Subject: Glue dispensing robot for our phone lines

We assemble and refurbish phones at several plants. The glue bead round each phone frame is still laid by hand, and it varies. We need a benchtop robot that lays reactive hot melt from a heated syringe. We would take 300 a year.

The working range is 200 x 200 mm across the work and 80 mm up and down, at 500 mm/s and 300 mm/s. It must carry 5 kg on the work table and 2 kg of tooling on the vertical axis. The needle must return to the same point within 0.1 mm. Our present frame measures 147.5 x 67.5 mm; other models will follow.

The glue comes in 30 ml syringes: barrel 25.6 mm, flange 46 x 28 mm, Luer lock, needles 12.7 mm long. We run at 130 C and sometimes need 200 C. The head should be at 130 C ten minutes after switch-on. Each place has a 230 V socket, 6 bar air in 6 mm tube and an RS-232 line from the host.

Each bench place is 800 mm wide and 750 mm deep, with a shelf 650 mm up. Everything must fit there, including leads, the hand control and a light on the work. Two people must be able to lift the machine, so 40 kg at most.

Operators load by hand, close to the needle. When the stop is pressed or the mains fails, the axes must lose power and the head must not drop. Electrical safety is to EN 60204-1.

Our own technicians do the repairs, with hand tools and parts from stock. Operators must change a syringe without tools. A needle must be changeable with the syringe left in place.

We understand that you machine, fabricate and assemble in house, and buy castings, mouldings, profiles, circuit boards, coatings and catalogue parts from outside.

# The design

**What the bead asks of the axes**

Light loads must start and stop quickly and come back to the same point. I set 5 m/s² for the level axes, which reaches 500 mm/s in 25 mm, and 3 m/s² for the vertical one. The other loads are 6 bar in the syringe, a hand-tightened clamp over it, and a head that must stay up without power.

**Which part moves under the needle**

A fixed table under a travelling gantry is one option. Beam and columns, with drive and covers, weigh about 7 kg and the loaded cross carriage about 8 kg, so 15 kg x 5 m/s² = 75 N. An arm from one side leaves the table open, but under an end load it bends 16 times as far as the same beam resting on both ends and loaded in the middle.

So the table runs fore and aft, and a carriage crosses a fixed beam. The table with its carriage weighs about 2 kg; with 5 kg on it, 7 x 5 = 35 N. It stays within the 505 mm depth of the base and brings the work to the operator. The needle reaches 100 mm each way from the table's centre.

**Belts, and what they must pull**

A screw of 10 mm lead would turn at 3,000 rpm for 500 mm/s, where a stepper has little torque left. A 20-tooth pulley of 3 mm pitch moves 60 mm a turn, so the motor needs 500 rpm and no reducer. The stepper holds 1.2 N m; on a 9.55 mm radius that is 126 N, and I count on 60 N while running.

- Table: 35 N plus 10 N allowed for friction = 45 N.
- Cross axis: 8 kg x 5 = 40 N, plus 10 N = 50 N.
- Vertical axis: 4 kg of slide, head and tooling weighs 39 N; with 12 N to accelerate and 5 N of friction, 56 N.

Each strand is drawn to 50 N, so neither side goes slack at the table's and cross axis's loads, even at the ends of travel.

A belt lets the head fall. The vertical motor therefore has a spring-applied brake of 1 N m, or 105 N at the belt against 39 N. All three axes share one set of pulley, idler, clamp, sensor and buffers, which keeps the repair stock small.

**Rails behind covers**

Glue strings would ruin open guides. The carriages reach round ribbed covers through narrow slots, and the 12 mm profile rails stay inside. The table and cross axis have two rails each. The vertical axis has one, with two blocks 49 mm apart: 39 N hanging 106 mm ahead of it puts 39 x 106 / 49 = 84 N on a block, against a rating of 2.84 kN.

The beam is an H section with belt and rails in front and the motor behind. With 80 N in mid-span it bends less than 0.001 mm (364 mm span, I above 2 x 10⁶ mm⁴). The load hangs ahead of the beam and also twists it; the effect at the needle is to be tested. The 56 mm motor sets the beam's depth.

**A hot syringe on a cool machine**

A 6061 aluminium sleeve, bored 26 mm for the 25.6 mm barrel, holds a 200 W cartridge heater, a thermocouple and a thermal fuse. Sleeve, brass nozzle and full syringe store about 375 J/K, so 110 K takes 375 x 110 / 200 = 206 s before losses. Two rings of glass-filled PPS hold the sleeve off the outer shell.

A brass nut surrounds the needle to 3 mm from its tip, which keeps the glue molten there. With the nut off, 6 mm of the needle's hub is bare, so the needle comes off with the syringe in place.

**Holding the cap against 6 bar**

Air on the 22.6 mm bore lifts the cap with 0.6 x 401 = 241 N. A threaded cap would twist the air tube and collect glue in its thread. I use a loose cap with an O-ring, held down by a knob screw in a hinged bridge.

A hand gives about 1.5 N m, and on M5 that is 1.5 / (0.2 x 0.005) = 1,500 N. Taken as simply supported over 79 mm, the 12 x 11 mm bar, weakened by its M5 hole, sees 29,600 / 141 = 210 MPa. That is too close to yield for 6061 (about 275 MPa), so the bridge is 7075 (about 500 MPa).

**Eleven profiles, then plate and sheet**

At 300 a year, long pieces with one section suit extrusion in 6063: side members, columns, beam, bed, housing, carriages, covers and console. That takes eleven dies; left and right pieces share one, and so do the two ribbed covers. Rail seats and mounting faces are milled afterwards. Castings would need the same milling.

Deck, frames, table and head plate are milled from 6061 plate. Enclosures are 1.5 mm steel with one bend radius, laser cut, bent and powder coated. Small round pieces are turned. The phone holder is milled phenolic laminate on two M4 screws, so a new phone model needs only a new holder and a new taught path. Its nest is 148 x 68 mm.

Motors, rails, belts, drivers, supply, valve, controller, lamp and pendant are bought.

**Mains, air and moving leads**

The console's 36 mm nose cannot take a 48 mm temperature controller, and its slope carries the buttons, so heat and air controls sit in a box on the left column. Supply, drivers and motion card stand on the floor pan, with a fan behind. The stop button cuts the relay that feeds the drivers, and the brake's current with it.

Leads for the vertical axis run in a drag chain on the beam. The head's lead and air tube hang in a U behind the carriage, with 50 mm radius as laid. Toothed washers bite through the coatings to carry the protective earth.

**Building and mending it**

Deck and side members come first, then the table drive, the frames and the left column. The beam, with its drive built in, slides its own dowels into that column, and the right column closes the gantry. The vertical unit, head and side box follow.

The floor pan is wired on the bench and goes in from below; the front frame is an arch, open below, so the pan's leads to the front pass under it. To take the pan out, a technician removes the front end plate of the table drive's cover, the console and the rear panel, disconnects the machine's leads, and then undoes the feet and six screws. Each belt is tensioned by one screw.

To change a syringe, the operator raises the head, backs the knob off five turns, swings the bridge and lifts the cap.

**Against the brief**

- Range: met, 200 x 200 x 80 mm.
- Speeds and payloads: met by calculation on the table and cross axis, with 45 and 50 N needed of 60 N. Not shown on the vertical axis: 56 N leaves only 4 N to spare, and both the friction and the 60 N are estimates. Its full load at full speed is to be tested; if it loses steps, its acceleration must come down or its motor grow.
- Return within 0.1 mm: to be tested across homings, since the guard's door will bring one at every loading. I expect about 0.04 mm, but the sensor's scatter, the belt's stretch and the motor's lag under friction have still to be added up. There are no encoders, so a lost step shows only at the next homing.
- Phone frame: met, with 0.5 mm total play each way.
- Syringe and needle: met; both changes work as asked.
- 130 C in ten minutes, and 200 C: to be tested. So are the touch temperatures of the shell and of the bare aluminium cap, which the operator lifts; if they can burn, both need insulating covers.
- 230 V, 6 mm air tube and RS-232: met. The host's socket has 9 poles, as is usual for RS-232; with 15, like the hand control's, every usual line would need an adapter. A line with another plug still needs one.
- Bench place: met without the guard, about 715 mm wide with the lamp as set, 640 mm deep with the machine's own leads, and 585 mm high. The plugs behind and the head's lead, which arches higher as the head rises, have the 110 and 65 mm that are left.
- Mass: met without the guard, on an estimate of 32.5 kg; to be weighed with it.
- Stop and mains failure: met in the circuit as long as its relay opens, and by the brake's 105 N against 39 N; to be tested on every machine. A welded contact in that single relay would leave the drivers live, so whether a second one must stand in series is to be worked out before release.
- EN 60204-1: not yet met. The red stop button needs a yellow background, which the white console doesn't give it; the rest is to be tested.
- Hands close to the needle: missed. The table comes forward for loading and the belts are covered, but nothing keeps a hand from the moving head. Before release the machine must get a guard round head and table and over the carriage and drag chain on the beam, with a loading door whose safety switch opens the stop button's circuit. Lamp and hand control now stand in its way, so its fit in the bench place and in the 7.5 kg left is to be worked out, and each loading will cost a new homing.
- Repair with hand tools and stock parts: met; the main pieces are screwed together and the drive parts shared. Pressed pieces are changed as units, such as an idler with its bearings.
- 300 a year: not shown. Milling and assembly hours must be set against our shop's capacity, and the dies are not costed. The cross carriage uses only 27 m of its profile a year, so several years' stock will probably have to be bought at once.

Some risks stay open. The vertical axis reaches the bare table, so the needle can hit a phone holder, or just past the working range the table itself, before the buffer stops it; the taught path must prevent that. The lamp's neck can be bent into the head's way, so the cross axis must be tried with the head raised after each adjustment; the guard must be drawn so that it keeps the neck out. Several small plugs on the card are alike, and if stop, valve and brake shared them, a swapped lead could disable the stop or hold the brake open. These three therefore have plugs of 4.2, 3 and 2 mm pitch, which no other lead on the card uses; that adds three types to the repair stock. The other leads need labels, and stop, valve and brake must be tried after replugging. The model still lacks the guard with its door switch, and the stop button's yellow background.

design.py (build123d, millimetres) builds the pieces and their assembly, and ends with product, the parts list, where each made piece names the folder of its shop programs. Its other words: bodies: what moves as one, the first standing still; joins: how the copies of a body hold; joints: a tree, each at 0 in the pose drawn; stops: copies that meet at the end of a range; loops: pins that close a linkage; couples: gears, screws, belts and cables; cables: drawn only; order: each copy with the way it comes from, and how far; show: about six seconds of the product at work; carries: the load of its use; yearly: how many are made in a year; spec: the ratings, loads, sizes and flows of such a product; drives: what moves each axis; tools: tool points with their payload. Part 1 of 4:

FILE: design.py
"""Benchtop hot-melt dispensing robot: three belt axes, 200 x 200 x 80, with a heated 30 ml syringe head."""
import math
from functools import cache

from build123d import *


# ---------------------------------------------------------------- sizes
# Metric screws: pitch, clearance hole, counterbore
PITCH = {2.5: 0.45, 3: 0.5, 4: 0.7, 5: 0.8, 8: 1.25}
CLEAR = {2.5: 2.9, 3: 3.4, 4: 4.5, 5: 5.5, 8: 9}
SPOT = {3: 6.2, 4: 7.8, 5: 9.5}
DOWEL_D, DOWEL_L, DOWEL_TIGHT, DOWEL_FREE = 4, 12, 3.98, 4.05
CLINCH_D, KEY_HOLE = 4.2, 7  # for an M3 clinch nut; for a hexagon key
TOOTHED = {3: (3.2, 6, 0.4), 4: (4.3, 8, 0.5), 5: (5.3, 9, 0.6)}  # toothed washers, which bite through the coat: bore, diameter, thickness
SHEET, BEND_R = 1.5, 1.5
FOLD = SHEET + BEND_R
RIB_PITCH, RIB_W, RIB_DEEP = 3, 1, 0.3

# Base
BASE_W, BASE_FRONT, BASE_BACK, FOOT_H = 364, 70, 490, 17
HALF = BASE_W / 2
DECK_Z, DECK_T = 125, 10
DECK_UNDER = DECK_Z - DECK_T
PAN_TOP = FOOT_H + SHEET
SIDE_W, SIDE_WALL, SIDE_FLOOR, SIDE_WEB, LEDGE_W, LEDGE_T = 30, 3.5, 8, 9, 14, 4.5  # inside of the side members
SIDE_IN = HALF - SIDE_W
FRAME_X, FRAME_Z = 165, (38, 98)  # screws into the side members' webs
FRONT_T, REAR_T, CAP_T = 10, 15, 8
CONSOLE_HALF = HALF - CAP_T
CONSOLE_TOP_Y, NOSE_TOP, NOSE_UNDER, FASCIA_Y, CONSOLE_WALL = 47, 90, 54, 18, 3
SLOPE = math.degrees(math.atan2(DECK_Z - NOSE_TOP, CONSOLE_TOP_Y))
CONSOLE_SCREWS = [(9, 60), (47, 117)]  # y, z
FRONT_ARCH = (248, 100)  # width and top of the front frame's opening
FRAME_END_SCREWS = [(BASE_FRONT - FRONT_T / 2, z) for z in (55, 112)]
BUTTON_X, BUTTON_PITCH, BUTTON_UP, BUTTON_D, STOP_D = -25, 50, 28, 19, 16
BUTTONS_X = [BUTTON_X + k * BUTTON_PITCH for k in (0, 1, 3)]
STOP_X = BUTTON_X + 2 * BUTTON_PITCH
MAINS_ROCKER, PENDANT_SOCKET = (111, 36.5), (-120, 32)  # x, z
ROCKER_CUT, DSUB_CUT, DSUB_PITCH = (28.5, 22), (19.5, 11), 25  # KCD4 rocker; DE-size D-shell
FRONT_FOOT, REAR_FOOT = (135, 44), (162, 455)
FEET = [(side * x, y) for side in (-1, 1) for x, y in (FRONT_FOOT, REAR_FOOT)]
FOOT_BLOCK, FOOT_BLOCK_X, FOOT_SCREW_X = (24, 25, 12), 139, 6  # carries a front foot's load to the frame
DECK_SCREWS = [(x * (SIDE_IN - LEDGE_W / 2), y) for x in (-1, 1) for y in (95, 218, 342, 465)]
PAN_SCREWS = [(x * REAR_FOOT[0], y) for x in (-1, 1) for y in (95, 218, 342)]
REAR_Y = BASE_BACK + REAR_T
REAR_WINDOW, REAR_MID_Z = (280, 78), 67
REAR_SCREWS = [(x, REAR_MID_Z + z) for x in (-147, 147) for z in (-32, 32)]
INLET, INLET_CUT, SERIAL, FAN, FAN_PITCH = (-112, 58), (27.5, 32), (10, 50), (90, REAR_MID_Z), 50
REAR_GLANDS, REAR_EARTH = [(-66, 82), (-40, 82)], (-112, 92)
WIRE_HOLE, BASE_WIRES, BEAM_WIRES_Y = 19, (450, 68), 465

# Electrics on the floor pan
SUPPLY_AT, SUPPLY_SIZE, SUPPLY_HOLES = (-88, 257), (115, 215, 30), (50, 150)
DRIVERS_AT, DRIVER_HOLES = [(x, 330) for x in (52, 90, 128)], 112
CARD_AT, CARD_SIZE, CARD_T, CARD_HOLES, STANDOFF_H = (70, 170), (130, 100), 1.6, (120, 90), 10
CARD_PLUGS = {"24 V": (-44, 42), "y power": (-29, 42), "y step": (-16, 42), "x power": (2, 42), "x step": (15, 42), "z power": (33, 42), "z step": (46, 42),
              "x home": (59, 29), "z home": (59, 16), "y home": (59, 3), "lamp": (59, -10), "fan": (-59, 26), "valve": (-59, 14), "serial": (-59, -6), "pendant": (-59, -22),
              "brake": (59, -23), "manual": (-40, -44), "reset": (-22, -44), "stop": (5, -44), "start": (40, -44)}
SUPPLY_PLUG_PITCH = 7.92  # JST VH, three ways with the middle one empty
STRIP_AT, STRIP_HOLES, PAN_EARTH = (-88, 420), 60, (-88, 462)
DECK_EARTHS, CONSOLE_EARTH = [(-88, 440), (-70, 110)], (-70, 47, DECK_Z - 13)
MAINS_LANE, MAINS_CLIPS_Y, MAINS_CLIP_X = (-16, 76), (380, 150), 66  # the rocker's lead runs forward at this x, then right at this y

# Gantry
COLUMN_W, COLUMN_D, COLUMN_Y, COLUMN_TOP = 28, 95, 400, 467
COLUMN_INNER, COLUMN_OUTER, COLUMN_END, COLUMN_RIB = 4, 6, 3, 17  # walls, and the screw ribs' line
COLUMN_SCREWS_Y, CAP_SCREW_IN = (429, 472), 8
GANTRY_HALF = HALF + COLUMN_W
BEAM_Z, BEAM_UNDER, BEAM_FLANGE, BEAM_SCREW_V = 420, 376, 6, 34
BEAM_DOWEL_V, BEAM_DOWEL_Y = 39.5, 423
COVER_W, COVER_DEEP, COVER_T, COVER_SCREW = 75, 8, 2.5, 20

# One belt drive serves all three axes; none of it is shown. Its frame: u along the travel from the motor's
# shaft, v across, w up from the back of the wall that carries it.
MOTOR_S, MOTOR_L, MOTOR_BOLTS, MOTOR_PILOT, MOTOR_FLANGE = 56.4, 56, 47.14, 38.1, 5  # NEMA 23
MOTOR_SINK, MOTOR_SEAT, MOTOR_SEAT_R = 7, 58, 6.5  # sunk into the wall, so that the whole belt runs over the shaft, 15 from the flange
BRAKE_D, BRAKE_L = 56, 29  # on the Z motor: 1 N m without power, 105 N at the belt
SHAFT_D, SHAFT_L, SHAFT_FLAT, SHAFT_FLAT_L = 8, 21, 3.5, 18
BELT_PITCH, TEETH, BELT_W, BELT_MID = 3, 20, 10, 22  # HTD 3M
PITCH_R = BELT_PITCH * TEETH / (2 * math.pi)
LAND_R, TIP_R, BACK_R = PITCH_R - 0.38, 8, PITCH_R + 0.86
DEG_PER_MM = 360 / (BELT_PITCH * TEETH)
WEB, SEAT, SHOULDER = 12, 17, 19
RAIL_V, RAIL_W, RAIL_H, RAIL_PITCH, RAIL_START, RAIL_SINK = 28, 12, 8, 25, 6, 4.5  # miniature 12 profile rail
BLOCK_L, BLOCK_W, BLOCK_H, BLOCK_HOLES, BLOCK_SPAN = 34.7, 27, 13, (15, 20), 84
BLOCK_U = (BLOCK_SPAN - BLOCK_L) / 2
SEAT_IN, SEAT_OUT, BLOCK_EDGE = RAIL_V - 8.5, RAIL_V + RAIL_W / 2, RAIL_V + BLOCK_W / 2
PLATE_UNDER, PLATE_T, RELIEF_V = SEAT + BLOCK_H, 6, 14.5
PLATE_TOP, RELIEF = PLATE_UNDER + PLATE_T, PLATE_UNDER + 1
CARRIAGE_L, OVERTRAVEL = 90, 2  # the buffers stand so far beyond each end of the working travel; their stroke ends before the belt's clamp meets sensor or idler
HOME_U = RAIL_START + OVERTRAVEL + CARRIAGE_L / 2
TRAVEL, Z_TRAVEL, CENTRES, Z_CENTRES = 200, 80, 285, 177
BUFFER_D, BUFFER_H, BUFFER_STUD, BUFFER_COLLAR = 14, 18, 5, (11, 3)
IDLER_W, IDLER_FLANGE, BEARING_BORE, BEARING_D, BEARING_W = 13, 22, 5, 13, 4  # 695 bearings
IDLER_UNDER, IDLER_TOP = BELT_MID - IDLER_W / 2, BELT_MID + IDLER_W / 2
PIN_SEAT, PIN_BODY, TAKE_UP = 8, 10, 4
TENSION_T, TENSION_W, BLOCK_ENDS, LOCK_U, LOCK_V, LUG_U = 10, 24, (-8, 27), 17, 7, 36
CLAMP_L, CLAMP_UNDER, CLAMP_SCREW_U, CLAMP_SCREW_W, CLAMP_FIX = 28, 13, 6, 6.4, (11, 4)
GAPS, GAP_W, GAP_DEEP = [k * BELT_PITCH for k in range(-4, 5)], 2, 1.3  # in the clamp, for the belt's teeth
SENSOR_U, SENSOR_LEAD_U, SENSOR_SCREW_U, SENSOR_SCREW_V, SENSOR_W, SENSOR_FOOT = 31, 32, 23, 3.5, 13.4, 3.5
FLAG_L, FLAG_BLADE, FLAG_SCREW_V, FLAG_FOOT, FLAG_UNDER = 16, 7, -8.5, 13, 19
FLAG_U = SENSOR_U - HOME_U + FLAG_L / 2  # its edge breaks the beam at the start of the working travel

# Y axis and table
Y_MOTOR, TABLE_Y, Y_W, Y_END_T, Y_REAR, Y_TOP = 402, 303, 120, 6, 494, 40
Y_COVER_SCREW, Y_BED_SCREW = (55.5, 31.5), (45, 14.5)  # v, w
Y_BED_FIX = [(u, v) for u in (-60, 60, 180, 300) for v in (-53, 53)]
Y_BED_DOWELS = [(0, 53), (240, 53)]
Y_CARRIAGE_L, Y_WEB_V, Y_WEB_T, WING = 112, 65.5, 8, (20.5, 26)
TABLE_W, TABLE_T, TABLE_UNDER, TABLE_SCREW_Y = 200, 10, 162, 49
TABLE_TOP = TABLE_UNDER + TABLE_T
FIXTURE, FIXTURE_Y, FIXTURE_SCREW_X, FIXTURE_CORNER = (165, 95, 12), -42.5, 20, (77, 41)
NEST, NEST_ISLAND, NEST_DEEP = (148, 68), (128, 51), 2
STOP_W, FRONT_STOP, FRONT_STOP_SCREWS, SIDE_STOP, SIDE_STOP_SCREWS = 10, (-74, 18), (-52, -12), (-100, -10), (-54, -36)

# X axis and drag chain
X_MOTOR, X_WALL_Y, X_AT = -153, 437, -90
ARM_IN, ARM_OUT, X_BOSS_OUT, X_BOSS_T, Z_FIX_X, Z_FIX_V = 38.5, 43, 52, 12, 36, 46
LINK_PITCH, LINK_H, LINK_W, LINK_WALL, LINK_TURN = 20, 20, 38, 2, 180 / 7
CHAIN_Y, CHAIN_START, LOWER_RUN, UPPER_RUN, CHAIN_SCREW_Y = 471, -69, 7, 9, 9.5

# Z axis
Z_BACK_Y, Z_MOTOR, Z_AT, Z_OFFSET = 376, 525, 409, 12
Z_W, Z_DEEP, Z_WALL, Z_TOP, Z_UNDER, Z_CAP_T = 100, 64, 6, 577, 299, 6
Z_CAP_SCREWS_W, Z_BOSS_T = (20, 52), 10
HOOD_RIGHT, HOOD_BACK, HOOD_UNDER, HOOD_SCREWS_Z, HOOD_TAB_X, HOOD_LAP_Y = 24, 494, 493, (515, 560), 36, 368
CLIP_HIGH, CLIP_EAR = 7, 13  # a clip's first lead: over the face, and from the screw
CLIP_AT, HOOD_RUN_Z = (X_AT - 4, 503), 530  # x, z of the clip on the hood that holds the loop's moving end; the lead's height round the hood
ANCHOR = (-150, 453)  # x, z of the clip on the beam's back that holds the loop's fixed end

# Head: heights from the shell's underside
PLATE_W, PLATE_Z, PLATE_Y, HEAD_PLATE_T, PLATE_CORNER = 106, (238, 453), 295, 6, (24, 35)
PLATE_SCREW_X, PLATE_SCREWS_Z = 47, (447, 411)
HEAD_Y, HEAD_Z, SHELL_D, SHELL_H, SHELL_BORE, SHELL_FLOOR, SHELL_FLAT = 249, 217, 68, 104, 54, 6, 33
SHELL_SCREWS_H, SHELL_SLOT, SHELL_SLOT_H, SET_SCREWS_H, SET_SCREW_TURN = (33, 64), (33, 6), 49, (28, 52), -20
SEAT_D, SEAT_UNDER, SEAT_TOP, SEAT_BORE, SEAT_SCREW_R, SEAT_SCREW_TURN = 58, 105, 110, 26.4, 19, 20
SLEEVE_D, SLEEVE_UNDER, SLEEVE_TOP, RING_H, RING_LAP = 46, 8, 97, 8, 3  # inside of the head
BARREL_D, BARREL_BORE, SYRINGE_FIT, SYRINGE_TOP, NEEDLE_TIP = 25.6, 22.6, 26, 113, -27.7  # 30 ml syringe, Luer lock
WELL_Y, WELL_TOP, WELLS = 18, 74, {"Cartridge heater": (90, 6.5, 60), "Thermocouple": (67, 3.2, 35), "Thermal fuse": (113, 4.5, 20)}  # turn, diameter, depth
WELL_PLAY, BAND_D, BAND_H, NOTCH_Y = 0.05, 52, 5, 14.5
WELL_SCREW_H = WELL_TOP - BAND_H / 2
LEADS_D, LEADS_H, HEAD_EARTH_H = 12, 86.5, 75.5  # the wells' leads leave through the shell's back
TERMINALS_X, TERMINALS_H, TERMINALS_WALL, TERMINALS_FLOOR, ENTRY, ENTRY_D = (-12, 32), (68, 102), 3, 2, (24, 40), 8.2
BOSS_SPIGOT, BOSS_SCREW_R, BOSS_TIP, NOSE_D, NOSE_THREAD, NOSE_PITCH = 30, 17.5, -7, 28, 14, 1
NOSE_FLATS, NOSE_RIM, NOSE_TIP, HUB_FIT, NEEDLE_FIT = 24, -4, NEEDLE_TIP + 3, 6.1, 1.2
CAP_D, CAP_FLANGE, CAP_FLATS, CAP_RIM, CAP_TOP, CAP_TURN, AIR_H, RING_AT = 33, 52, 36, 119, 141, 50, 131, 104
CAP_UNDER, CAP_SLOT, CAP_HOLE_R = SEAT_TOP + 0.5, 31, 22
PORT_TURN, STUD_D, STUD_TOP, STUD_SEAT, STUD_IN, DIMPLE_D = 145, 14, 161, 8, 4, 7.8
BRIDGE_W, BRIDGE_LEG, BRIDGE_T, BRIDGE_BAR, PIVOT_H, PIVOT_D, PIVOT_FLAT_H = 86, 7, 12, (178, 189), 94, 8, 80  # bears 1500 N from a hand-tight knob
BRIDGE_STOP = ((BRIDGE_W - BRIDGE_LEG) / 2, 116)  # x, h; behind the right leg
KNOB_H, KNOB_STUD, TUBE_D = 209, 50, 6
HEAD_CLIP_H = 136

# Side box
BOX_W, BOX_D, BOX_Z = 108, 125, (198, 468)
BOX_LEFT, BOX_BACK, BOX_X = -GANTRY_HALF - BOX_W, COLUMN_Y + BOX_D, -GANTRY_HALF - 50
BOX_ROCKER_Z, CONTROLLER_Z, GAUGE_Z, REGULATOR_Z = 433, 380, 305, 238
GAUGE_FLANGE, GAUGE_D, GAUGE_SCREW_R, REGULATOR_NECK = 64, 41, 27, 30
BOX_SOCKET, BOX_AIR = (-294, 502), (-230, 500)  # x, y on the top
BOX_SCREWS = [(y, z) for y in (418, 478) for z in (270, 440)]
RELAY_AT, RELAY_HOLES, VALVE_AT, VALVE_HOLES, BOX_EARTH = (472, 320), 47.6, (508, 262), 20, (510, 445)
LID_EARTH = (500, 392)
BOX_GLANDS, BOX_INLET, LID_SCREWS_Z, LID_SCREW_Y, LID_TAB = [(-250, 222), (-278, 222)], (-290, 268), (250, 420), 425, 14

# Lamp and pendant
LAMP_Y, LAMP_Z, LAMP_BASE, LAMP_HOLES, LAMP_FOOT, LAMP_BASE_L, NECK_D = 447, 408, (58, 70), (44, 60), 8, 42, 18
NECK_PATH = [(GANTRY_HALF + LAMP_BASE_L, LAMP_Y, LAMP_Z), (311, 440, 406), (362, 415, 393), (384, 365, 380), (367, 300, 375),
             (316, 220, 379), (248, 164, 383), (193, 146, 381), (144, 147, 371)]  # the lamp stands ahead of the hot head's path
LAMP_AIM = Vector(-88, 19, -31).normalized()
PENDANT_AT, PENDANT_TURN, PENDANT_L, PENDANT_H, PENDANT_GRIP, PENDANT_HEAD = (-167, 65), -4, 216, 32, 79, 123

# The head's lead: it arches from the side box, hangs in a loop behind the carriage (slack for X and droops to the head
ARCH = [(-281, 502, 526), (-254, 502, 546), (-214, 502, 553), (-186, 504, 547), (-164, 508, 531)]
LOOP_AT, LOOP_R = (-97, 516, 330), 50  # centre and radius of the loop's bend
PAST_HOOD = [(-149, 405, 531), (-149, 364, 524)]
COUPLER_AT, COUPLER_WAY, DROOP = (-176, 325, 459), (17, 17, 54), [(-188, 311, 412), (-179, 302, 393), (-155, 288, 378), (-120, 286, 371)]
FERRITES, FERRITE_L, LEAD_D = [(-172, -24, 54), (-202, -25, 18)], 32, 5

UP, DOWN, RIGHT, LEFT, BACK, FRONT = (0, 0, 1), (0, 0, -1), (1, 0, 0), (-1, 0, 0), (0, 1, 0), (0, -1, 0)
CUT = Mode.SUBTRACT
FROM_BASE = (Align.CENTER, Align.CENTER, Align.MIN)


# ---------------------------------------------------------------- features, used inside a BuildPart
def facing(point, way):
    """A place at point whose z runs along way."""
    return Location(Plane(point, z_dir=way))


def grid(dx, dy, at=(0, 0)):
    return [(at[0] + i * dx / 2, at[1] + j * dy / 2) for i in (-1, 1) for j in (-1, 1)]


def polar(r, degrees):
    return r * math.cos(math.radians(degrees)), r * math.sin(math.radians(degrees))


def block(x0, x1, y0, y1, z0, z1, mode=Mode.ADD):
    with Locations(((x0 + x1) / 2, (y0 + y1) / 2, (z0 + z1) / 2)):
        Box(abs(x1 - x0), abs(y1 - y0), abs(z1 - z0), mode=mode)


def boss(points, way, d, length, mode=Mode.ADD):
    with Locations(*[facing(p, way) for p in points]):
        Cylinder(d / 2, length, align=FROM_BASE, mode=mode)


def drill(points, way, d, depth):
    boss(points, way, d, depth, CUT)


def tap(points, way, m, depth):
    """Blind threads; the tap drill goes two pitches deeper."""
    drill(points, way, m, depth)
    drill(points, way, m - PITCH[m], depth + 2 * PITCH[m])


def counterbore(points, way, m, depth, sink):
    drill(points, way, CLEAR[m], depth)
    drill(points, way, SPOT[m], sink)


def lead_in(points, way, d, size=0.5):
    """A 90 degree countersink at a hole's mouth."""
    with Locations(*[facing(p, way) for p in points]):
        Cone(d / 2 + size, d / 2, size, align=FROM_BASE, mode=CUT)


def countersunk(points, way, m, depth):
    """For ISO 10642 heads."""
    drill(points, way, CLEAR[m], depth)
    lead_in(points, way, CLEAR[m], (2.24 * m - CLEAR[m]) / 2)


def window(plane, points, w, h, r, depth):
    """Rounded openings, cut against the plane's normal."""
    with BuildSketch(plane) as shape:
        with Locations(*points):
            SlotOverall(max(w, h), min(w, h), rotation=90 * (h > w)) if 2 * r >= min(w, h) else RectangleRounded(w, h, r)
    extrude(shape.sketch, -depth, dir=plane.z_dir, mode=CUT)


def turned(profile, mode=Mode.ADD):
    """Revolves (radius, z) points about z."""
    with BuildSketch(Plane.XZ) as half:
        Polygon(*profile, align=None)
    revolve(half.sketch, Axis.Z, mode=mode)


def hexagon(z0, z1, flats, mode=Mode.ADD):
    with BuildSketch(Plane.XY.offset(z0)) as shape:
        RegularPolygon(flats / 2, 6, major_radius=False)
    extrude(shape.sketch, z1 - z0, mode=mode)


def flange(start, end, out, up, leg, ears=(0, 0)):
    """A square bend off a sheet whose flat ends, on its outer face, from start to end; ears widen the leg past the bend."""
    start, end, out, up = Vector(start), Vector(end), Vector(out), Vector(up)
    along, length = (end - start).normalized(), (end - start).length
    with BuildSketch(Plane(start, out, out.cross(up))) as bend:
        with Locations((0, FOLD)):
            Circle(FOLD)
            Circle(BEND_R, mode=CUT)
        Rectangle(FOLD, FOLD, align=Align.MIN, mode=Mode.INTERSECT)
    extrude(bend.sketch, length, dir=along)
    with BuildSketch(Plane(start - along * ears[0], out, out.cross(up))) as flat:
        with Locations((BEND_R, FOLD)):
            Rectangle(SHEET, leg - FOLD, align=Align.MIN)
    extrude(flat.sketch, length + sum(ears), dir=along)


# Features of a sketch
def strip(x0, x1, y0, y1, mode=Mode.ADD):
    with Locations(((x0 + x1) / 2, (y0 + y1) / 2)):
        Rectangle(abs(x1 - x0), abs(y1 - y0), mode=mode)


def ribs(middle, face, count):
    """The fine grooves along an extruded face."""
    with Locations((middle, face)):
        with GridLocations(RIB_PITCH, 0, count, 1):
            Rectangle(RIB_W, 2 * RIB_DEEP, mode=CUT)


def front_at(y):
    """The plane at y that faces the operator, with x and z as its axes."""
    return Plane((0, y, 0), RIGHT, FRONT)


# ---------------------------------------------------------------- base
@cache
def side_section(side):
    """A T-slot on top, a ledge for the deck, two webs that take screws."""
    slot, low, high = HALF - SIDE_W / 2, *FRAME_Z
    with BuildSketch() as section:
        strip(SIDE_IN, HALF, PAN_TOP, DECK_Z)
        strip(CONSOLE_HALF, HALF, FOOT_H, PAN_TOP)
        strip(SIDE_IN - LEDGE_W, SIDE_IN, DECK_UNDER - LEDGE_T, DECK_UNDER)
        strip(slot - 3, slot + 3, DECK_Z - 2, DECK_Z, CUT)
        strip(slot - 5.5, slot + 5.5, DECK_Z - 6, DECK_Z - 2, CUT)
        for z0, z1 in ((PAN_TOP + SIDE_FLOOR, low - SIDE_WEB / 2), (low + SIDE_WEB / 2, high - SIDE_WEB / 2), (high + SIDE_WEB / 2, DECK_Z - 9)):
            with Locations((slot, (z0 + z1) / 2)):
                RectangleRounded(SIDE_W - 2 * SIDE_WALL, z1 - z0, 2, mode=CUT)
        if side < 0:
            mirror(about=Plane.YZ, mode=Mode.REPLACE)
    return section.sketch


def side_member(side):
    with BuildPart() as member:
        extrude(front_at(BASE_BACK) * side_section(side), BASE_BACK - BASE_FRONT, dir=FRONT)
        tap([(side * FRAME_X, BASE_FRONT, z) for z in FRAME_Z], BACK, 5, 12)
        tap([(side * FRAME_X, BASE_BACK, z) for z in FRAME_Z], FRONT, 5, 12)
        tap([(side * HALF, y, z) for y in COLUMN_SCREWS_Y for z in FRAME_Z], (-side, 0, 0), 5, 14)
        drill([(side * HALF, BASE_WIRES[0], z) for z in FRAME_Z], (-side, 0, 0), DOWEL_TIGHT, 8)
        drill([(x, y, DECK_UNDER - LEDGE_T) for x, y in DECK_SCREWS if x * side > 0], UP, CLEAR[4], LEDGE_T)
        drill([(x, y, PAN_TOP) for x, y in PAN_SCREWS if x * side > 0], UP, 4, SIDE_FLOOR)
        drill([(side * REAR_FOOT[0], REAR_FOOT[1], PAN_TOP)], UP, 8, SIDE_FLOOR)
        if side > 0:
            drill([(HALF, *BASE_WIRES)], LEFT, WIRE_HOLE, SIDE_W)
            drill([(HALF, *BASE_WIRES)], LEFT, WIRE_HOLE + 4, SIDE_WALL)  # room for the rim of the column's bush
    return member.part


@cache
def make_right_side_member():
    return side_member(1)


@cache
def make_left_side_member():
    return side_member(-1)


FOOT_BLOCK_SCREWS = [(side * FOOT_BLOCK_X + k * FOOT_SCREW_X, PAN_TOP + FOOT_BLOCK[2] / 2) for side in (-1, 1) for k in (-1, 1)]


@cache
def make_foot_block():
    """The right one; the left one is the same, turned over."""
    w, d, h = FOOT_BLOCK
    with BuildPart() as pad:
        block(-w / 2, w / 2, -d, 0, -h / 2, h / 2)
        drill([(FRONT_FOOT[0] - FOOT_BLOCK_X, FRONT_FOOT[1] - BASE_FRONT + FRONT_T, -h / 2)], UP, 8, h)
        tap([(k * FOOT_SCREW_X, 0, 0) for k in (-1, 1)], FRONT, 4, 8)
    return pad.part


@cache
def make_front_frame():
    """An arch, open below: the floor pan goes in and comes out with its rocker and socket wired."""
    y, (wide, top) = BASE_FRONT - FRONT_T, FRONT_ARCH
    with BuildPart() as frame:
        block(-CONSOLE_HALF, CONSOLE_HALF, y, BASE_FRONT, PAN_TOP, DECK_Z - CONSOLE_WALL - 0.5)
        window(front_at(y), [(0, top / 2)], wide, top, 10, FRONT_T)
        drill([(x, y, z) for x in (-FRAME_X, FRAME_X) for z in FRAME_Z], BACK, CLEAR[5], FRONT_T)
        drill([(x, y, z) for x, z in FOOT_BLOCK_SCREWS], BACK, CLEAR[4], FRONT_T)
        drill([(0, y, DECK_UNDER - TENSION_T / 2)], BACK, KEY_HOLE, FRONT_T)  # to the Y belt's tension screw
        for side in (-1, 1):
            tap([(side * CONSOLE_HALF, *p) for p in FRAME_END_SCREWS], (-side, 0, 0), 4, 10)
    return frame.part


@cache
def make_rear_frame():
    with BuildPart() as frame:
        block(-HALF, HALF, BASE_BACK, REAR_Y, FOOT_H, DECK_Z)
        window(front_at(BASE_BACK), [(0, REAR_MID_Z)], *REAR_WINDOW, 10, REAR_T)
        counterbore([(x, REAR_Y, z) for x in (-FRAME_X, FRAME_X) for z in FRAME_Z], FRONT, 5, REAR_T, 5)
        tap([(x, REAR_Y, z) for x, z in REAR_SCREWS], FRONT, 3, 8)
    return frame.part


@cache
def make_deck():
    """Built in the Y drive's frame."""
    with BuildPart() as deck:
        block(Y_MOTOR - BASE_BACK, Y_MOTOR - BASE_FRONT, -SIDE_IN, SIDE_IN, 0, DECK_T)
        drive_openings(CENTRES, DECK_T)
        drill([(*p, 0) for p in MOTOR_SCREWS], UP, CLEAR[4], DECK_T)
        drill([(*p, 0) for p in Y_BED_FIX], UP, 4, DECK_T)
        drill([(*p, 0) for p in Y_BED_DOWELS], UP, DOWEL_TIGHT, DECK_T)
        tap([(Y_MOTOR - y, x, 0) for x, y in DECK_SCREWS + DECK_EARTHS], UP, 4, 7)
    return deck.part


CONSOLE_OUTLINE = [(BASE_FRONT, DECK_Z), (CONSOLE_TOP_Y, DECK_Z), (0, NOSE_TOP), (0, NOSE_UNDER), (FASCIA_Y, NOSE_UNDER)]


def on_slope(x):
    """A place on the console's slope, z outward."""
    return Pos(x, 0, NOSE_TOP) * Rot(SLOPE, 0, 0) * Pos(0, BUTTON_UP, 0)


@cache
def console_section():
    wall, rise = CONSOLE_WALL, math.tan(math.radians(SLOPE))
    inner = NOSE_TOP - wall / math.cos(math.radians(SLOPE))  # where the slope's inner face would meet y = 0
    with BuildSketch() as section:
        Polygon(*CONSOLE_OUTLINE, (FASCIA_Y + 5, NOSE_UNDER), (FASCIA_Y + 5, NOSE_UNDER + 8), (14, NOSE_UNDER + 8), (14, NOSE_UNDER + 11), (wall, NOSE_UNDER + 11),
                (wall, inner + wall * rise), (42, inner + 42 * rise), (42, DECK_Z - 13), (52, DECK_Z - 13), (52, DECK_Z - wall), (BASE_FRONT, DECK_Z - wall), align=None)
        strip(FASCIA_Y - 0.2, FASCIA_Y + SHEET + 0.2, NOSE_UNDER, NOSE_UNDER + 4.5, CUT)  # takes the fascia's edge
        ribs((BASE_FRONT + CONSOLE_TOP_Y) / 2, DECK_Z, 6)
    return section.sketch


@cache
def make_console():
    with BuildPart() as console:
        with BuildSketch(Plane.YZ):
            add(console_section())
        extrude(amount=CONSOLE_HALF, both=True, dir=RIGHT)
        inward = on_slope(0).z_axis.direction * -1
        drill([on_slope(x).position for x in BUTTONS_X], inward, BUTTON_D + 0.2, CONSOLE_WALL)
        drill([on_slope(STOP_X).position], inward, STOP_D + 0.2, CONSOLE_WALL)
        tap([CONSOLE_EARTH], UP, 4, 7)
        for side in (-1, 1):
            tap([(side * CONSOLE_HALF, *p) for p in CONSOLE_SCREWS], (-side, 0, 0), 4, 10)
    return console.part


@cache
def make_console_cap():
    with BuildPart() as cap:
        with BuildSketch(Plane.YZ):
            Polygon(*CONSOLE_OUTLINE, (FASCIA_Y, FOOT_H), (BASE_FRONT, FOOT_H), align=None)
        extrude(amount=CAP_T, dir=RIGHT)
        fillet([e for e in cap.edges().filter_by(Axis.X) if (round(e.center().Y), round(e.center().Z)) == CONSOLE_OUTLINE[-1]], 2.2)
        drill([(0, *p) for p in CONSOLE_SCREWS + FRAME_END_SCREWS], RIGHT, CLEAR[4], CAP_T)
    return cap.part


def dsub_opening(plane, at):
    window(plane, [at], *DSUB_CUT, 2, SHEET)
    drill([plane.from_local_coords((at[0] + k * DSUB_PITCH / 2, at[1])) for k in (-1, 1)], -plane.z_dir, 3.1, SHEET)


DRIVER_SCREWS = [(x, y + k * DRIVER_HOLES / 2) for x, y in DRIVERS_AT for k in (-1, 1)]
STRIP_SCREWS = [(STRIP_AT[0] + k * STRIP_HOLES / 2, STRIP_AT[1]) for k in (-1, 1)]
MAINS_CLIPS = [(MAINS_LANE[0] + CLIP_EAR, y) for y in MAINS_CLIPS_Y] + [(MAINS_CLIP_X, MAINS_LANE[1] - CLIP_EAR)]


@cache
def make_floor_pan():
    """The floor, with the lower fascia bent up from it."""
    half, y = CONSOLE_HALF - 0.3, FASCIA_Y + FOLD
    with BuildPart() as pan:
        block(-half, half, y, BASE_BACK - 0.3, FOOT_H, PAN_TOP)
        flange((-half, y, FOOT_H), (half, y, FOOT_H), FRONT, UP, NOSE_UNDER + 4 - FOOT_H)
        window(front_at(FASCIA_Y), [MAINS_ROCKER], *ROCKER_CUT, 0.5, SHEET)
        dsub_opening(front_at(FASCIA_Y), PENDANT_SOCKET)
        window(Plane.XY.offset(PAN_TOP), [(x, 98) for x in range(-120, 121, 12)], 4, 30, 2, SHEET)  # air inlet
        for points, d in ((FEET, CLEAR[8]), (PAN_SCREWS + grid(*SUPPLY_HOLES, SUPPLY_AT) + [PAN_EARTH], CLEAR[4]),
                          (grid(*CARD_HOLES, CARD_AT), CLEAR[3]), (DRIVER_SCREWS + STRIP_SCREWS + MAINS_CLIPS, CLINCH_D)):
            drill([(*p, FOOT_H) for p in points], UP, d, SHEET)
    return pan.part


@cache
def make_rear_panel():
    face = front_at(REAR_Y)
    with BuildPart() as panel:
        with BuildSketch(face):
            with Locations((0, REAR_MID_Z)):
                RectangleRounded(REAR_WINDOW[0] + 28, REAR_WINDOW[1] + 16, 3)
        extrude(amount=-SHEET)
        window(face, [INLET], *INLET_CUT, 0.5, SHEET)  # IEC 60320 C14
        dsub_opening(face, SERIAL)
        for k in range(-4, 5):
            window(face, [(FAN[0], FAN[1] + 6 * k)], round(2 * math.sqrt(28**2 - (6 * k) ** 2)), 4, 2, SHEET)
        for points, d in ((REAR_SCREWS, CLEAR[3]), (grid(FAN_PITCH, FAN_PITCH, FAN) + [REAR_EARTH], CLEAR[4]), (REAR_GLANDS, 12.3)):
            drill([(x, REAR_Y, z) for x, z in points], BACK, d, SHEET)
    return panel.part


# ---------------------------------------------------------------- the belt drive's own pieces
def rail_length(travel):
    return travel + 2 * OVERTRAVEL + CARRIAGE_L


def rail_holes(travel, sides):
    count = int((rail_length(travel) - 10) // RAIL_PITCH) + 1
    return [(HOME_U + travel / 2 + (k - (count - 1) / 2) * RAIL_PITCH, side * RAIL_V) for side in sides for k in range(count)]


def buffer_holes(travel, sides, carriage=CARRIAGE_L):
    """The buffers meet the ends of the carriage's plate, and leave the ball blocks' caps free."""
    reach = OVERTRAVEL + (carriage + BUFFER_D) / 2
    return [(u, side * RAIL_V) for u in (HOME_U - reach, HOME_U + travel + reach) for side in sides]


def tension_screws(centres):
    return [(centres + u, side * LOCK_V) for u in (LOCK_U, LUG_U) for side in (-1, 1)]


def block_screws(sides):
    return [p for side in sides for u in (-BLOCK_U, BLOCK_U) for p in grid(*BLOCK_HOLES, (u, side * RAIL_V))]


MOTOR_SCREWS = grid(MOTOR_BOLTS, MOTOR_BOLTS)
SENSOR_SCREWS = [(SENSOR_SCREW_U, side * SENSOR_SCREW_V) for side in (-1, 1)]
CLAMP_FIXINGS = [(side * CLAMP_FIX[0], CLAMP_FIX[1]) for side in (-1, 1)]
CLAMP_SCREWS = grid(2 * CLAMP_SCREW_U, 2 * CLAMP_SCREW_W, (0, BELT_MID))
FLAG_SCREWS = [(FLAG_U + k * FLAG_L / 4, FLAG_SCREW_V) for k in (-1, 1)]


def drive_openings(centres, thick, run_out=0):
    """What a motor, an idler and a home sensor need in the wall that carries them; the motor's seat may run out at the wall's end."""
    window(Plane.XY.offset(MOTOR_SINK), [(-run_out / 2, 0)], MOTOR_SEAT + run_out, MOTOR_SEAT, MOTOR_SEAT_R, MOTOR_SINK)
    drill([(0, 0, 0)], UP, MOTOR_PILOT + 0.1, thick)
    lead_in([(0, 0, MOTOR_SINK)], UP, MOTOR_PILOT + 0.1)
    window(Plane.XY.offset(thick), [(centres, 0)], PIN_BODY + 0.4 + TAKE_UP, PIN_BODY + 0.4, 6, thick)
    drill([(*p, 0) for p in tension_screws(centres)], UP, 4, thick)
    drill([(*p, 0) for p in SENSOR_SCREWS], UP, 2.5, thick)
    drill([(SENSOR_LEAD_U, 0, 0)], UP, 4, thick)


def rail_seats(sides, stock):
    """In a section: the rails' seats and their datum shoulders; stock is left for the finishing cut."""
    for side in sides:
        strip(side * SEAT_IN, side * SEAT_OUT, WEB, SEAT + stock)
        strip(side * (SEAT_OUT - stock), side * (SEAT_OUT + 3), WEB, SHOULDER)


def web_threads(travel, sides):
    drill([(*p, 0) for p in MOTOR_SCREWS], UP, 4, SEAT)
    tap([(*p, SEAT) for p in rail_holes(travel, sides)], DOWN, 3, 7.5)
    tap([(*p, SEAT) for p in buffer_holes(travel, sides)], DOWN, 5, BUFFER_STUD + 1.5)


def block_seats(stock):
    """In a carriage's section: the relief over the belt, and the lip that the blocks of the datum rail lie against."""
    strip(-RELIEF_V, RELIEF_V, PLATE_UNDER - stock, RELIEF, CUT)
    strip(BLOCK_EDGE - stock, ARM_OUT, PLATE_UNDER - 2, PLATE_UNDER)


def carriage_holes(sides, top):
    points = block_screws(sides) + CLAMP_FIXINGS
    drill([(*p, PLATE_UNDER) for p in points], UP, CLEAR[3], PLATE_T)
    drill([(*p, PLATE_TOP - 3) for p in points], UP, SPOT[3], top - PLATE_TOP + 3)
    drill([(*p, RELIEF) for p in FLAG_SCREWS], UP, 3, PLATE_TOP - RELIEF)


IDLER_BORE, IDLER_LIP = (BEARING_D - 0.014) / 2, 1  # an N7 seat for the bearings
IDLER_HALF = [(IDLER_BORE - 0.8, BEARING_W), (IDLER_BORE, BEARING_W), (IDLER_BORE, 0.3), (IDLER_BORE + 0.3, 0), (IDLER_FLANGE / 2, 0), (IDLER_FLANGE / 2, IDLER_LIP), (TIP_R, IDLER_LIP)]
IDLER_PROFILE = IDLER_HALF + [(r, IDLER_W - z) for r, z in IDLER_HALF[::-1]]


@cache
def make_idler():
    with BuildPart() as idler:
        turned(IDLER_PROFILE)
    return idler.part


SPACER_PROFILE = [(2.55, 0), (3.5, 0), (3.5, IDLER_W - 2 * BEARING_W), (2.55, IDLER_W - 2 * BEARING_W)]


@cache
def make_bearing_spacer():
    with BuildPart() as spacer:
        turned(SPACER_PROFILE)
    return spacer.part


PIN_END, PIN_ROOT, CLIP_D, CLIP_T = IDLER_TOP + 1.8, 1 - TENSION_T, 4, 0.7  # DIN 6799 4
SEAT_R, JOURNAL_R, CLIP_TOP = PIN_SEAT / 2 + 0.015, BEARING_BORE / 2, IDLER_TOP + CLIP_T + 0.05
PIN_PROFILE = [(0, PIN_ROOT), (SEAT_R - 0.5, PIN_ROOT), (SEAT_R, PIN_ROOT + 0.5), (SEAT_R, 0), (PIN_BODY / 2, 0), (PIN_BODY / 2, IDLER_UNDER - 1), (3.5, IDLER_UNDER - 1),
               (3.5, IDLER_UNDER), (JOURNAL_R, IDLER_UNDER), (JOURNAL_R, IDLER_TOP), (CLIP_D / 2, IDLER_TOP), (CLIP_D / 2, CLIP_TOP), (JOURNAL_R, CLIP_TOP),
               (JOURNAL_R, PIN_END - 0.3), (JOURNAL_R - 0.3, PIN_END), (0, PIN_END)]


@cache
def make_idler_pin():
    """Its root is knurled."""
    with BuildPart() as pin:
        turned(PIN_PROFILE)
    return pin.part


@cache
def make_idler_block():
    with BuildPart() as slider:
        block(*BLOCK_ENDS, -TENSION_W / 2, TENSION_W / 2, -TENSION_T, 0)
        drill([(0, 0, 0)], DOWN, PIN_SEAT, TENSION_T)
        lead_in([(0, 0, 0)], DOWN, PIN_SEAT)
        window(Plane.XY, [(LOCK_U, -LOCK_V), (LOCK_U, LOCK_V)], CLEAR[4] + TAKE_UP, CLEAR[4], 3, TENSION_T)
        tap([(BLOCK_ENDS[1], 0, -TENSION_T / 2)], LEFT, 4, 14)
    return slider.part


@cache
def make_tension_lug():
    with BuildPart() as lug:
        block(-TENSION_T / 2, TENSION_T / 2, -TENSION_W / 2, TENSION_W / 2, -TENSION_T, 0)
        drill([(0, -LOCK_V, 0), (0, LOCK_V, 0)], DOWN, CLEAR[4], TENSION_T)
        drill([(TENSION_T / 2, 0, -TENSION_T / 2)], LEFT, CLEAR[4], TENSION_T)
    return lug.part


@cache
def make_clamp_base():
    with BuildPart() as base:
        block(-CLAMP_L / 2, CLAMP_L / 2, 0, LAND_R, CLAMP_UNDER, RELIEF)
        with Locations(*[(u, LAND_R, BELT_MID) for u in GAPS]):
            Box(GAP_W, 2 * GAP_DEEP, RELIEF, mode=CUT)
        drill([(u, 0, w) for u, w in CLAMP_SCREWS], BACK, 2.5, LAND_R)
        tap([(*p, RELIEF) for p in CLAMP_FIXINGS], DOWN, 3, 9.5)
    return base.part


@cache
def make_clamp_cover():
    with BuildPart() as cover:
        with BuildSketch(front_at(BACK_R)):
            with Locations((0, BELT_MID)):
                RectangleRounded(CLAMP_L, RELIEF - CLAMP_UNDER, 1)
        extrude(amount=-SHEET)
        drill([(u, BACK_R, w) for u, w in CLAMP_SCREWS], BACK, 2.7, SHEET)
    return cover.part


@cache
def make_home_flag():
    u0, u1, v = FLAG_U - FLAG_L / 2, FLAG_U + FLAG_L / 2, SHEET / 2 - FOLD
    with BuildPart() as flag:
        block(u0, u1, -FLAG_FOOT, v, RELIEF - SHEET, RELIEF)
        flange((u0, v, RELIEF), (u0 + FLAG_BLADE, v, RELIEF), BACK, DOWN, RELIEF - FLAG_UNDER)
        block(u0 + FLAG_BLADE, u1, v - SHEET, v, RELIEF - SHEET, RELIEF, CUT)  # bend relief
        drill([(*p, RELIEF) for p in FLAG_SCREWS], DOWN, CLEAR[3], SHEET)
    return flag.part


# ---------------------------------------------------------------- Y axis, in its drive's frame
Y_ENDS = (Y_MOTOR - Y_REAR + Y_END_T, Y_MOTOR - BASE_FRONT - Y_END_T)
TABLE_W_UNDER = TABLE_UNDER - DECK_UNDER
TABLE_SCREWS = grid(2 * Y_WEB_V, 2 * TABLE_SCREW_Y)


def along_u(section, start, end):
    """Extrudes a (v, w) section."""
    extrude(Plane.YZ.offset(start) * section, end - start, dir=RIGHT)


@cache
def y_bed_section(stock=0):
    with BuildSketch() as section:
        strip(-Y_W / 2, Y_W / 2, DECK_T, WEB)
        rail_seats((-1, 1), stock)
        for side in (-1, 1):
            strip(side * SEAT_OUT, side * Y_W / 2, WEB, WEB + 2)
            strip(side * (Y_BED_SCREW[0] - 4), side * (Y_BED_SCREW[0] + 4), WEB, SHOULDER)
            strip(side * (Y_W / 2 - 3), side * Y_W / 2, WEB, SHOULDER)
    return section.sketch


@cache
def make_y_bed():
    with BuildPart() as bed:
        along_u(y_bed_section(), *Y_ENDS)
        drill([(0, 0, DECK_T)], UP, 28, WEB - DECK_T)
        window(Plane.XY.offset(WEB), [(CENTRES, 0)], 18, 14, 7, WEB - DECK_T)
        for points, d in ((rail_holes(TRAVEL, (-1, 1)), 3), (buffer_holes(TRAVEL, (-1, 1), Y_CARRIAGE_L), 5), (MOTOR_SCREWS, 4), (Y_BED_FIX, CLEAR[4]),
                          (Y_BED_DOWELS, DOWEL_FREE), (SENSOR_SCREWS, CLEAR[2.5]), ([(SENSOR_LEAD_U, 0)], 4)):
            drill([(*p, DECK_T) for p in points], UP, d, SEAT - DECK_T)
        for u, way in zip(Y_ENDS, (RIGHT, LEFT)):
            tap([(u, side * Y_BED_SCREW[0], Y_BED_SCREW[1]) for side in (-1, 1)], way, 3, 8)
    return bed.part


@cache
def y_cover_section():
    with BuildSketch() as section:
        strip(-Y_W / 2, Y_W / 2, Y_TOP - COVER_T, Y_TOP)
        for side in (-1, 1):
            strip(side * (Y_W / 2 - COVER_T), side * Y_W / 2, Y_COVER_SCREW[1], Y_TOP)
            strip(side * (Y_COVER_SCREW[0] - 3.5), side * Y_W / 2, Y_COVER_SCREW[1] - 3.5, Y_COVER_SCREW[1] + 3.5)
        ribs(0, Y_TOP, 37)
    return section.sketch


@cache
def make_y_cover():
    with BuildPart() as cover:
        along_u(y_cover_section(), *Y_ENDS)
        for u, way in zip(Y_ENDS, (RIGHT, LEFT)):
            tap([(u, side * Y_COVER_SCREW[0], Y_COVER_SCREW[1]) for side in (-1, 1)], way, 3, 8)
    return cover.part


Y_END_SCREWS = [(side * v, w) for v, w in (Y_COVER_SCREW, Y_BED_SCREW) for side in (-1, 1)]


@cache
def make_y_end_plate():
    with BuildPart() as plate:
        block(0, Y_END_T, -Y_W / 2, Y_W / 2, DECK_T, Y_TOP)
        drill([(0, *p) for p in Y_END_SCREWS], RIGHT, CLEAR[3], Y_END_T)
    return plate.part


@cache
def y_carriage_section(stock=0):
    """A plate on the blocks, whose wings pass under the cover's skirts and rise as two webs."""
    with BuildSketch() as section:
        strip(-ARM_OUT, ARM_OUT, PLATE_UNDER - stock, PLATE_TOP)
        block_seats(stock)
        for side in (-1, 1):
            strip(side * ARM_OUT, side * (ARM_OUT + PLATE_T), WING[0], PLATE_TOP)
            strip(side * ARM_OUT, side * Y_WEB_V, *WING)
            strip(side * (Y_WEB_V - Y_WEB_T / 2), side * (Y_WEB_V + Y_WEB_T / 2), WING[0], TABLE_W_UNDER + stock)
    return section.sketch

@cache
def make_y_carriage():
    with BuildPart() as carriage:
        along_u(y_carriage_section(), -Y_CARRIAGE_L / 2, Y_CARRIAGE_L / 2)
        carriage_holes((-1, 1), PLATE_TOP)
        tap([(y, x, TABLE_W_UNDER) for x, y in TABLE_SCREWS], DOWN, 4, 12)
        drill([(0, side * Y_WEB_V, TABLE_W_UNDER) for side in (-1, 1)], DOWN, DOWEL_TIGHT, 7)
    return carriage.part


FIXTURE_SCREWS = [(side * FIXTURE_SCREW_X, FIXTURE_Y) for side in (-1, 1)]
FRONT_STOP_Y, SIDE_STOP_X = FIXTURE_Y - FIXTURE[1] / 2 - STOP_W / 2, -FIXTURE[0] / 2 - STOP_W / 2
STOP_SCREWS = [(x, FRONT_STOP_Y) for x in FRONT_STOP_SCREWS] + [(SIDE_STOP_X, y) for y in SIDE_STOP_SCREWS]


@cache
def make_table():
    with BuildPart() as table:
        block(-TABLE_W / 2, TABLE_W / 2, -TABLE_W / 2, TABLE_W / 2, -TABLE_T, 0)
        counterbore([(*p, 0) for p in TABLE_SCREWS], DOWN, 4, TABLE_T, 4.5)
        drill([(*p, 0) for p in FIXTURE_SCREWS], DOWN, 4, TABLE_T)
        drill([(*p, 0) for p in STOP_SCREWS], DOWN, 3, TABLE_T)
        drill([(side * Y_WEB_V, 0, -TABLE_T) for side in (-1, 1)], UP, DOWEL_FREE, 6)
    return table.part


@cache
def make_fixture():
    """A nest for a phone's frame round an island that bears its glass, with finger notches."""
    w, d, h = FIXTURE
    top = Plane.XY.offset(h)
    with BuildPart() as fixture:
        with BuildSketch():
            RectangleRounded(w, d, 2)
        extrude(amount=h)
        with BuildSketch(top):
            RectangleRounded(*NEST, 10)
            RectangleRounded(*NEST_ISLAND, 6, mode=CUT)
            with Locations((0, -NEST[1] / 2)):
                RectangleRounded(26, 30, 3)
            with Locations((0, -d / 2), (0, d / 2)):
                Rectangle(58, 32)
            with Locations((-w / 2, -14), (w / 2, -14)):
                Rectangle(22, 12)
        extrude(amount=-NEST_DEEP, mode=CUT)
        window(top, [(0, d / 2)], 25, 20, 3, h)
        counterbore([(x, 0, h) for x, _ in FIXTURE_SCREWS], DOWN, 4, h, 6)
        counterbore([(*p, h) for p in grid(2 * FIXTURE_CORNER[0], 2 * FIXTURE_CORNER[1])], DOWN, 3, h, 3)
    return fixture.part


@cache
def make_front_stop():
    with BuildPart() as stop:
        block(*FRONT_STOP, -STOP_W / 2, STOP_W / 2, 0, FIXTURE[2])
        counterbore([(x, 0, FIXTURE[2]) for x in FRONT_STOP_SCREWS], DOWN, 3, FIXTURE[2], 6)
    return stop.part


@cache
def make_side_stop():
    with BuildPart() as stop:
        block(-STOP_W / 2, STOP_W / 2, *SIDE_STOP, 0, FIXTURE[2])
        counterbore([(0, y, FIXTURE[2]) for y in SIDE_STOP_SCREWS], DOWN, 3, FIXTURE[2], 6)
    return stop.part


# ---------------------------------------------------------------- gantry
COLUMN_BACK, RIB_X = COLUMN_Y + COLUMN_D, HALF + COLUMN_RIB
COLUMN_SCREWS_Z = (*FRAME_Z, BEAM_Z - BEAM_SCREW_V, BEAM_Z + BEAM_SCREW_V)
COLUMN_CAP_Y = (COLUMN_Y + CAP_SCREW_IN, COLUMN_BACK - CAP_SCREW_IN)
BEAM_DOWELS = [(BEAM_DOWEL_Y, BEAM_Z + side * BEAM_DOWEL_V) for side in (-1, 1)]
COVER_SCREWS = grid(2 * RIB_X, 2 * COVER_SCREW, (0, BEAM_Z))
LAMP_SCREWS = grid(*LAMP_HOLES, (LAMP_Y, LAMP_Z))
RELAY_SCREWS = [(RELAY_AT[0], RELAY_AT[1] + k * RELAY_HOLES / 2) for k in (-1, 1)]
VALVE_SCREWS = [(VALVE_AT[0], VALVE_AT[1] + k * VALVE_HOLES / 2) for k in (-1, 1)]


@cache
def column_section(side):
    with BuildSketch() as section:
        with Locations((side * (HALF + COLUMN_W / 2), COLUMN_Y + COLUMN_D / 2)):
            RectangleRounded(COLUMN_W, COLUMN_D, 1)
        strip(side * (HALF + COLUMN_INNER), side * (GANTRY_HALF - COLUMN_OUTER), COLUMN_Y + COLUMN_END, COLUMN_BACK - COLUMN_END, CUT)
        for y, way in ((COLUMN_Y, 1), (COLUMN_BACK, -1)):
            strip(side * (RIB_X - 3.5), side * (GANTRY_HALF - COLUMN_OUTER), y, y + way * (CAP_SCREW_IN + 3))
            with Locations((side * HALF, y + way * 16), (side * GANTRY_HALF, y + way * 5)):
                Rectangle(1.6, 2, mode=CUT)  # style grooves
    return section.sketch


def column(side):
    inward, inner, outer = (-side, 0, 0), side * (HALF + COLUMN_INNER), side * GANTRY_HALF
    with BuildPart() as post:
        extrude(Plane.XY.offset(FOOT_H) * column_section(side), COLUMN_TOP - FOOT_H, dir=UP)
        counterbore([(outer, y, z) for y in COLUMN_SCREWS_Y for z in COLUMN_SCREWS_Z], inward, 5, COLUMN_W, COLUMN_OUTER)  # the heads pass the outer wall
        drill([(inner, BASE_WIRES[0], z) for z in FRAME_Z] + [(inner, *p) for p in BEAM_DOWELS], inward, DOWEL_FREE, COLUMN_INNER)
        tap([(side * RIB_X, y, COLUMN_TOP) for y in COLUMN_CAP_Y], DOWN, 3, 8)
        for y, way in ((COLUMN_Y, BACK), (COLUMN_BACK, FRONT)):
            tap([(x, y, z) for x, z in COVER_SCREWS if x * side > 0], way, 3, 7.5)
        if side > 0:
            drill([(inner, *BASE_WIRES), (inner, BEAM_WIRES_Y, BEAM_Z)], inward, WIRE_HOLE, COLUMN_INNER)
            drill([(outer, *p) for p in LAMP_SCREWS], inward, 4, COLUMN_OUTER)
            drill([(outer, LAMP_Y, LAMP_Z)], inward, 9, COLUMN_OUTER)
            drill([(outer, X_WALL_Y + TENSION_T / 2, BEAM_Z)], inward, KEY_HOLE, COLUMN_W)  # to the X belt's tension screw, under the lamp
        else:
            drill([(outer, *p) for p in BOX_SCREWS + RELAY_SCREWS], inward, 4, COLUMN_OUTER)
    return post.part


@cache
def make_right_column():
    return column(1)


@cache
def make_left_column():
    return column(-1)


@cache
def make_column_cap():
    with BuildPart() as cap:
        with BuildSketch():
            RectangleRounded(COLUMN_W, COLUMN_D, 1)
        extrude(amount=SHEET)
        drill([(COLUMN_RIB - COLUMN_W / 2, k * (COLUMN_D / 2 - CAP_SCREW_IN), 0) for k in (-1, 1)], UP, CLEAR[3], SHEET)
    return cap.part


BEAM_ENDS = (-HALF - X_MOTOR, HALF - X_MOTOR)
BEAM_TOP_V, BEAM_UNDER_V, BEAM_BACK_W = COLUMN_TOP - BEAM_Z, BEAM_UNDER - BEAM_Z, X_WALL_Y - COLUMN_BACK
BEAM_RUN_OUT = 10
CHAIN_SCREWS = [(LINK_PITCH / 2, k * CHAIN_SCREW_Y) for k in (-1, 1)]
CHAIN_WIRES = (CHAIN_START - 26, CHAIN_Y - 14)


@cache
def beam_section(stock=0):
    """An H: rails and belt in front of the web, motor and wires behind it."""
    with BuildSketch() as section:
        strip(BEAM_UNDER_V, BEAM_TOP_V, 0, WEB)
        rail_seats((-1, 1), stock)
        for side, v in ((-1, BEAM_UNDER_V), (1, BEAM_TOP_V)):
            strip(v, v - side * BEAM_FLANGE, BEAM_BACK_W, SHOULDER)
            strip(v, side * SEAT_OUT, WEB, SHOULDER)
            strip(v, side * (BEAM_SCREW_V - 4.5), X_WALL_Y - COLUMN_SCREWS_Y[1] - 5, X_WALL_Y - COLUMN_SCREWS_Y[1] + 5)
        strip(ARM_OUT + 0.7, BEAM_TOP_V, SHOULDER, X_WALL_Y - COLUMN_Y)  # the lip over the carriage's slot
        strip(BEAM_UNDER_V, BEAM_UNDER_V + 2, SHOULDER, PLATE_UNDER - 0.7)  # keeps fingers from the belt
        with Locations(*[(BEAM_TOP_V, w) for w in (4, 16, 28)]):
            Rectangle(1, 2, mode=CUT)  # style grooves
    return section.sketch


@cache
def make_beam():
    with BuildPart() as beam:
        along_u(beam_section(), *BEAM_ENDS)
        drive_openings(CENTRES, WEB, BEAM_RUN_OUT)
        web_threads(TRAVEL, (-1, 1))
        for u, way in zip(BEAM_ENDS, (RIGHT, LEFT)):
            tap([(u, side * BEAM_SCREW_V, X_WALL_Y - y) for side in (-1, 1) for y in COLUMN_SCREWS_Y], way, 5, 14)
            drill([(u, z - BEAM_Z, X_WALL_Y - y) for y, z in BEAM_DOWELS], way, DOWEL_TIGHT, DOWEL_L - COLUMN_INNER)
        drill([(CHAIN_START + x - X_MOTOR, BEAM_TOP_V, X_WALL_Y - CHAIN_Y - y) for x, y in CHAIN_SCREWS], FRONT, 3, BEAM_FLANGE)
        drill([(CHAIN_WIRES[0] - X_MOTOR, BEAM_TOP_V, X_WALL_Y - CHAIN_WIRES[1])], FRONT, WIRE_HOLE, BEAM_FLANGE)
    return beam.part


@cache
def cover_section():
    """The ribbed cover of X and Z, with bevelled edges and two lands for its screws."""
    half = COVER_W / 2
    with BuildSketch() as section:
        Polygon((-half, 0), (3 - half, 0), (3 - half, 1), (7.5 - half, COVER_DEEP - COVER_T), (half - 7.5, COVER_DEEP - COVER_T), (half - 3, 1), (half - 3, 0), (half, 0),
                (half, 1.5), (half - 6.5, COVER_DEEP), (6.5 - half, COVER_DEEP), (-half, 1.5), align=None)
        for side in (-1, 1):
            strip(side * (COVER_SCREW - 3), side * (COVER_SCREW + 3), 0, COVER_DEEP)
        ribs(0, COVER_DEEP, 11)
        for side in (-1, 1):
            ribs(side * 27, COVER_DEEP, 3)
    return section.sketch


def ribbed_cover(half, screws):
    with BuildPart() as cover:
        along_u(cover_section(), -half, half)
        drill([(*p, 0) for p in grid(2 * screws, 2 * COVER_SCREW)], UP, CLEAR[3], COVER_DEEP)
    return cover.part


@cache
def make_x_cover():
    return ribbed_cover(GANTRY_HALF - 1, RIB_X)


@cache
def make_beam_back():
    with BuildPart() as back:
        with BuildSketch(front_at(COLUMN_BACK)):
            with Locations((0, (BEAM_UNDER + COLUMN_TOP) / 2)):
                RectangleRounded(2 * GANTRY_HALF - 2, COLUMN_TOP - BEAM_UNDER, 2)
        extrude(amount=-SHEET)
        window(front_at(COLUMN_BACK), [(X_MOTOR + 9 * k, BEAM_Z) for k in range(-2, 6)], 4, 46, 2, SHEET)  # the motor's vents
        drill([(ANCHOR[0], COLUMN_BACK, ANCHOR[1])], BACK, CLINCH_D, SHEET)
        drill([(x, COLUMN_BACK, z) for x, z in COVER_SCREWS], BACK, CLEAR[3], SHEET)
    return back.part


X_FACE_W = X_WALL_Y - Z_BACK_Y


@cache
def x_carriage_section(stock=0):
    """A plate on the blocks, whose arms reach round the cover."""
    with BuildSketch() as section:
        strip(-ARM_OUT, ARM_OUT, PLATE_UNDER - stock, PLATE_TOP)
        block_seats(stock)
        for side in (-1, 1):
            strip(side * ARM_IN, side * ARM_OUT, PLATE_TOP, X_FACE_W)
            strip(side * ARM_IN, side * X_BOSS_OUT, X_FACE_W - X_BOSS_T, X_FACE_W + stock)
    return section.sketch


@cache
def make_x_carriage():
    with BuildPart() as carriage:
        along_u(x_carriage_section(), -CARRIAGE_L / 2, CARRIAGE_L / 2)
        carriage_holes((-1, 1), X_FACE_W)
        drill([(*p, X_FACE_W) for p in grid(2 * Z_FIX_X, 2 * Z_FIX_V)], DOWN, 5, X_BOSS_T)
        drill([(0, side * Z_FIX_V, X_FACE_W) for side in (-1, 1)], DOWN, DOWEL_TIGHT, DOWEL_L / 2)
    return carriage.part


# ---------------------------------------------------------------- Z axis, in its drive's frame
Z_ENDS = (Z_MOTOR - Z_TOP, Z_MOTOR - Z_UNDER)
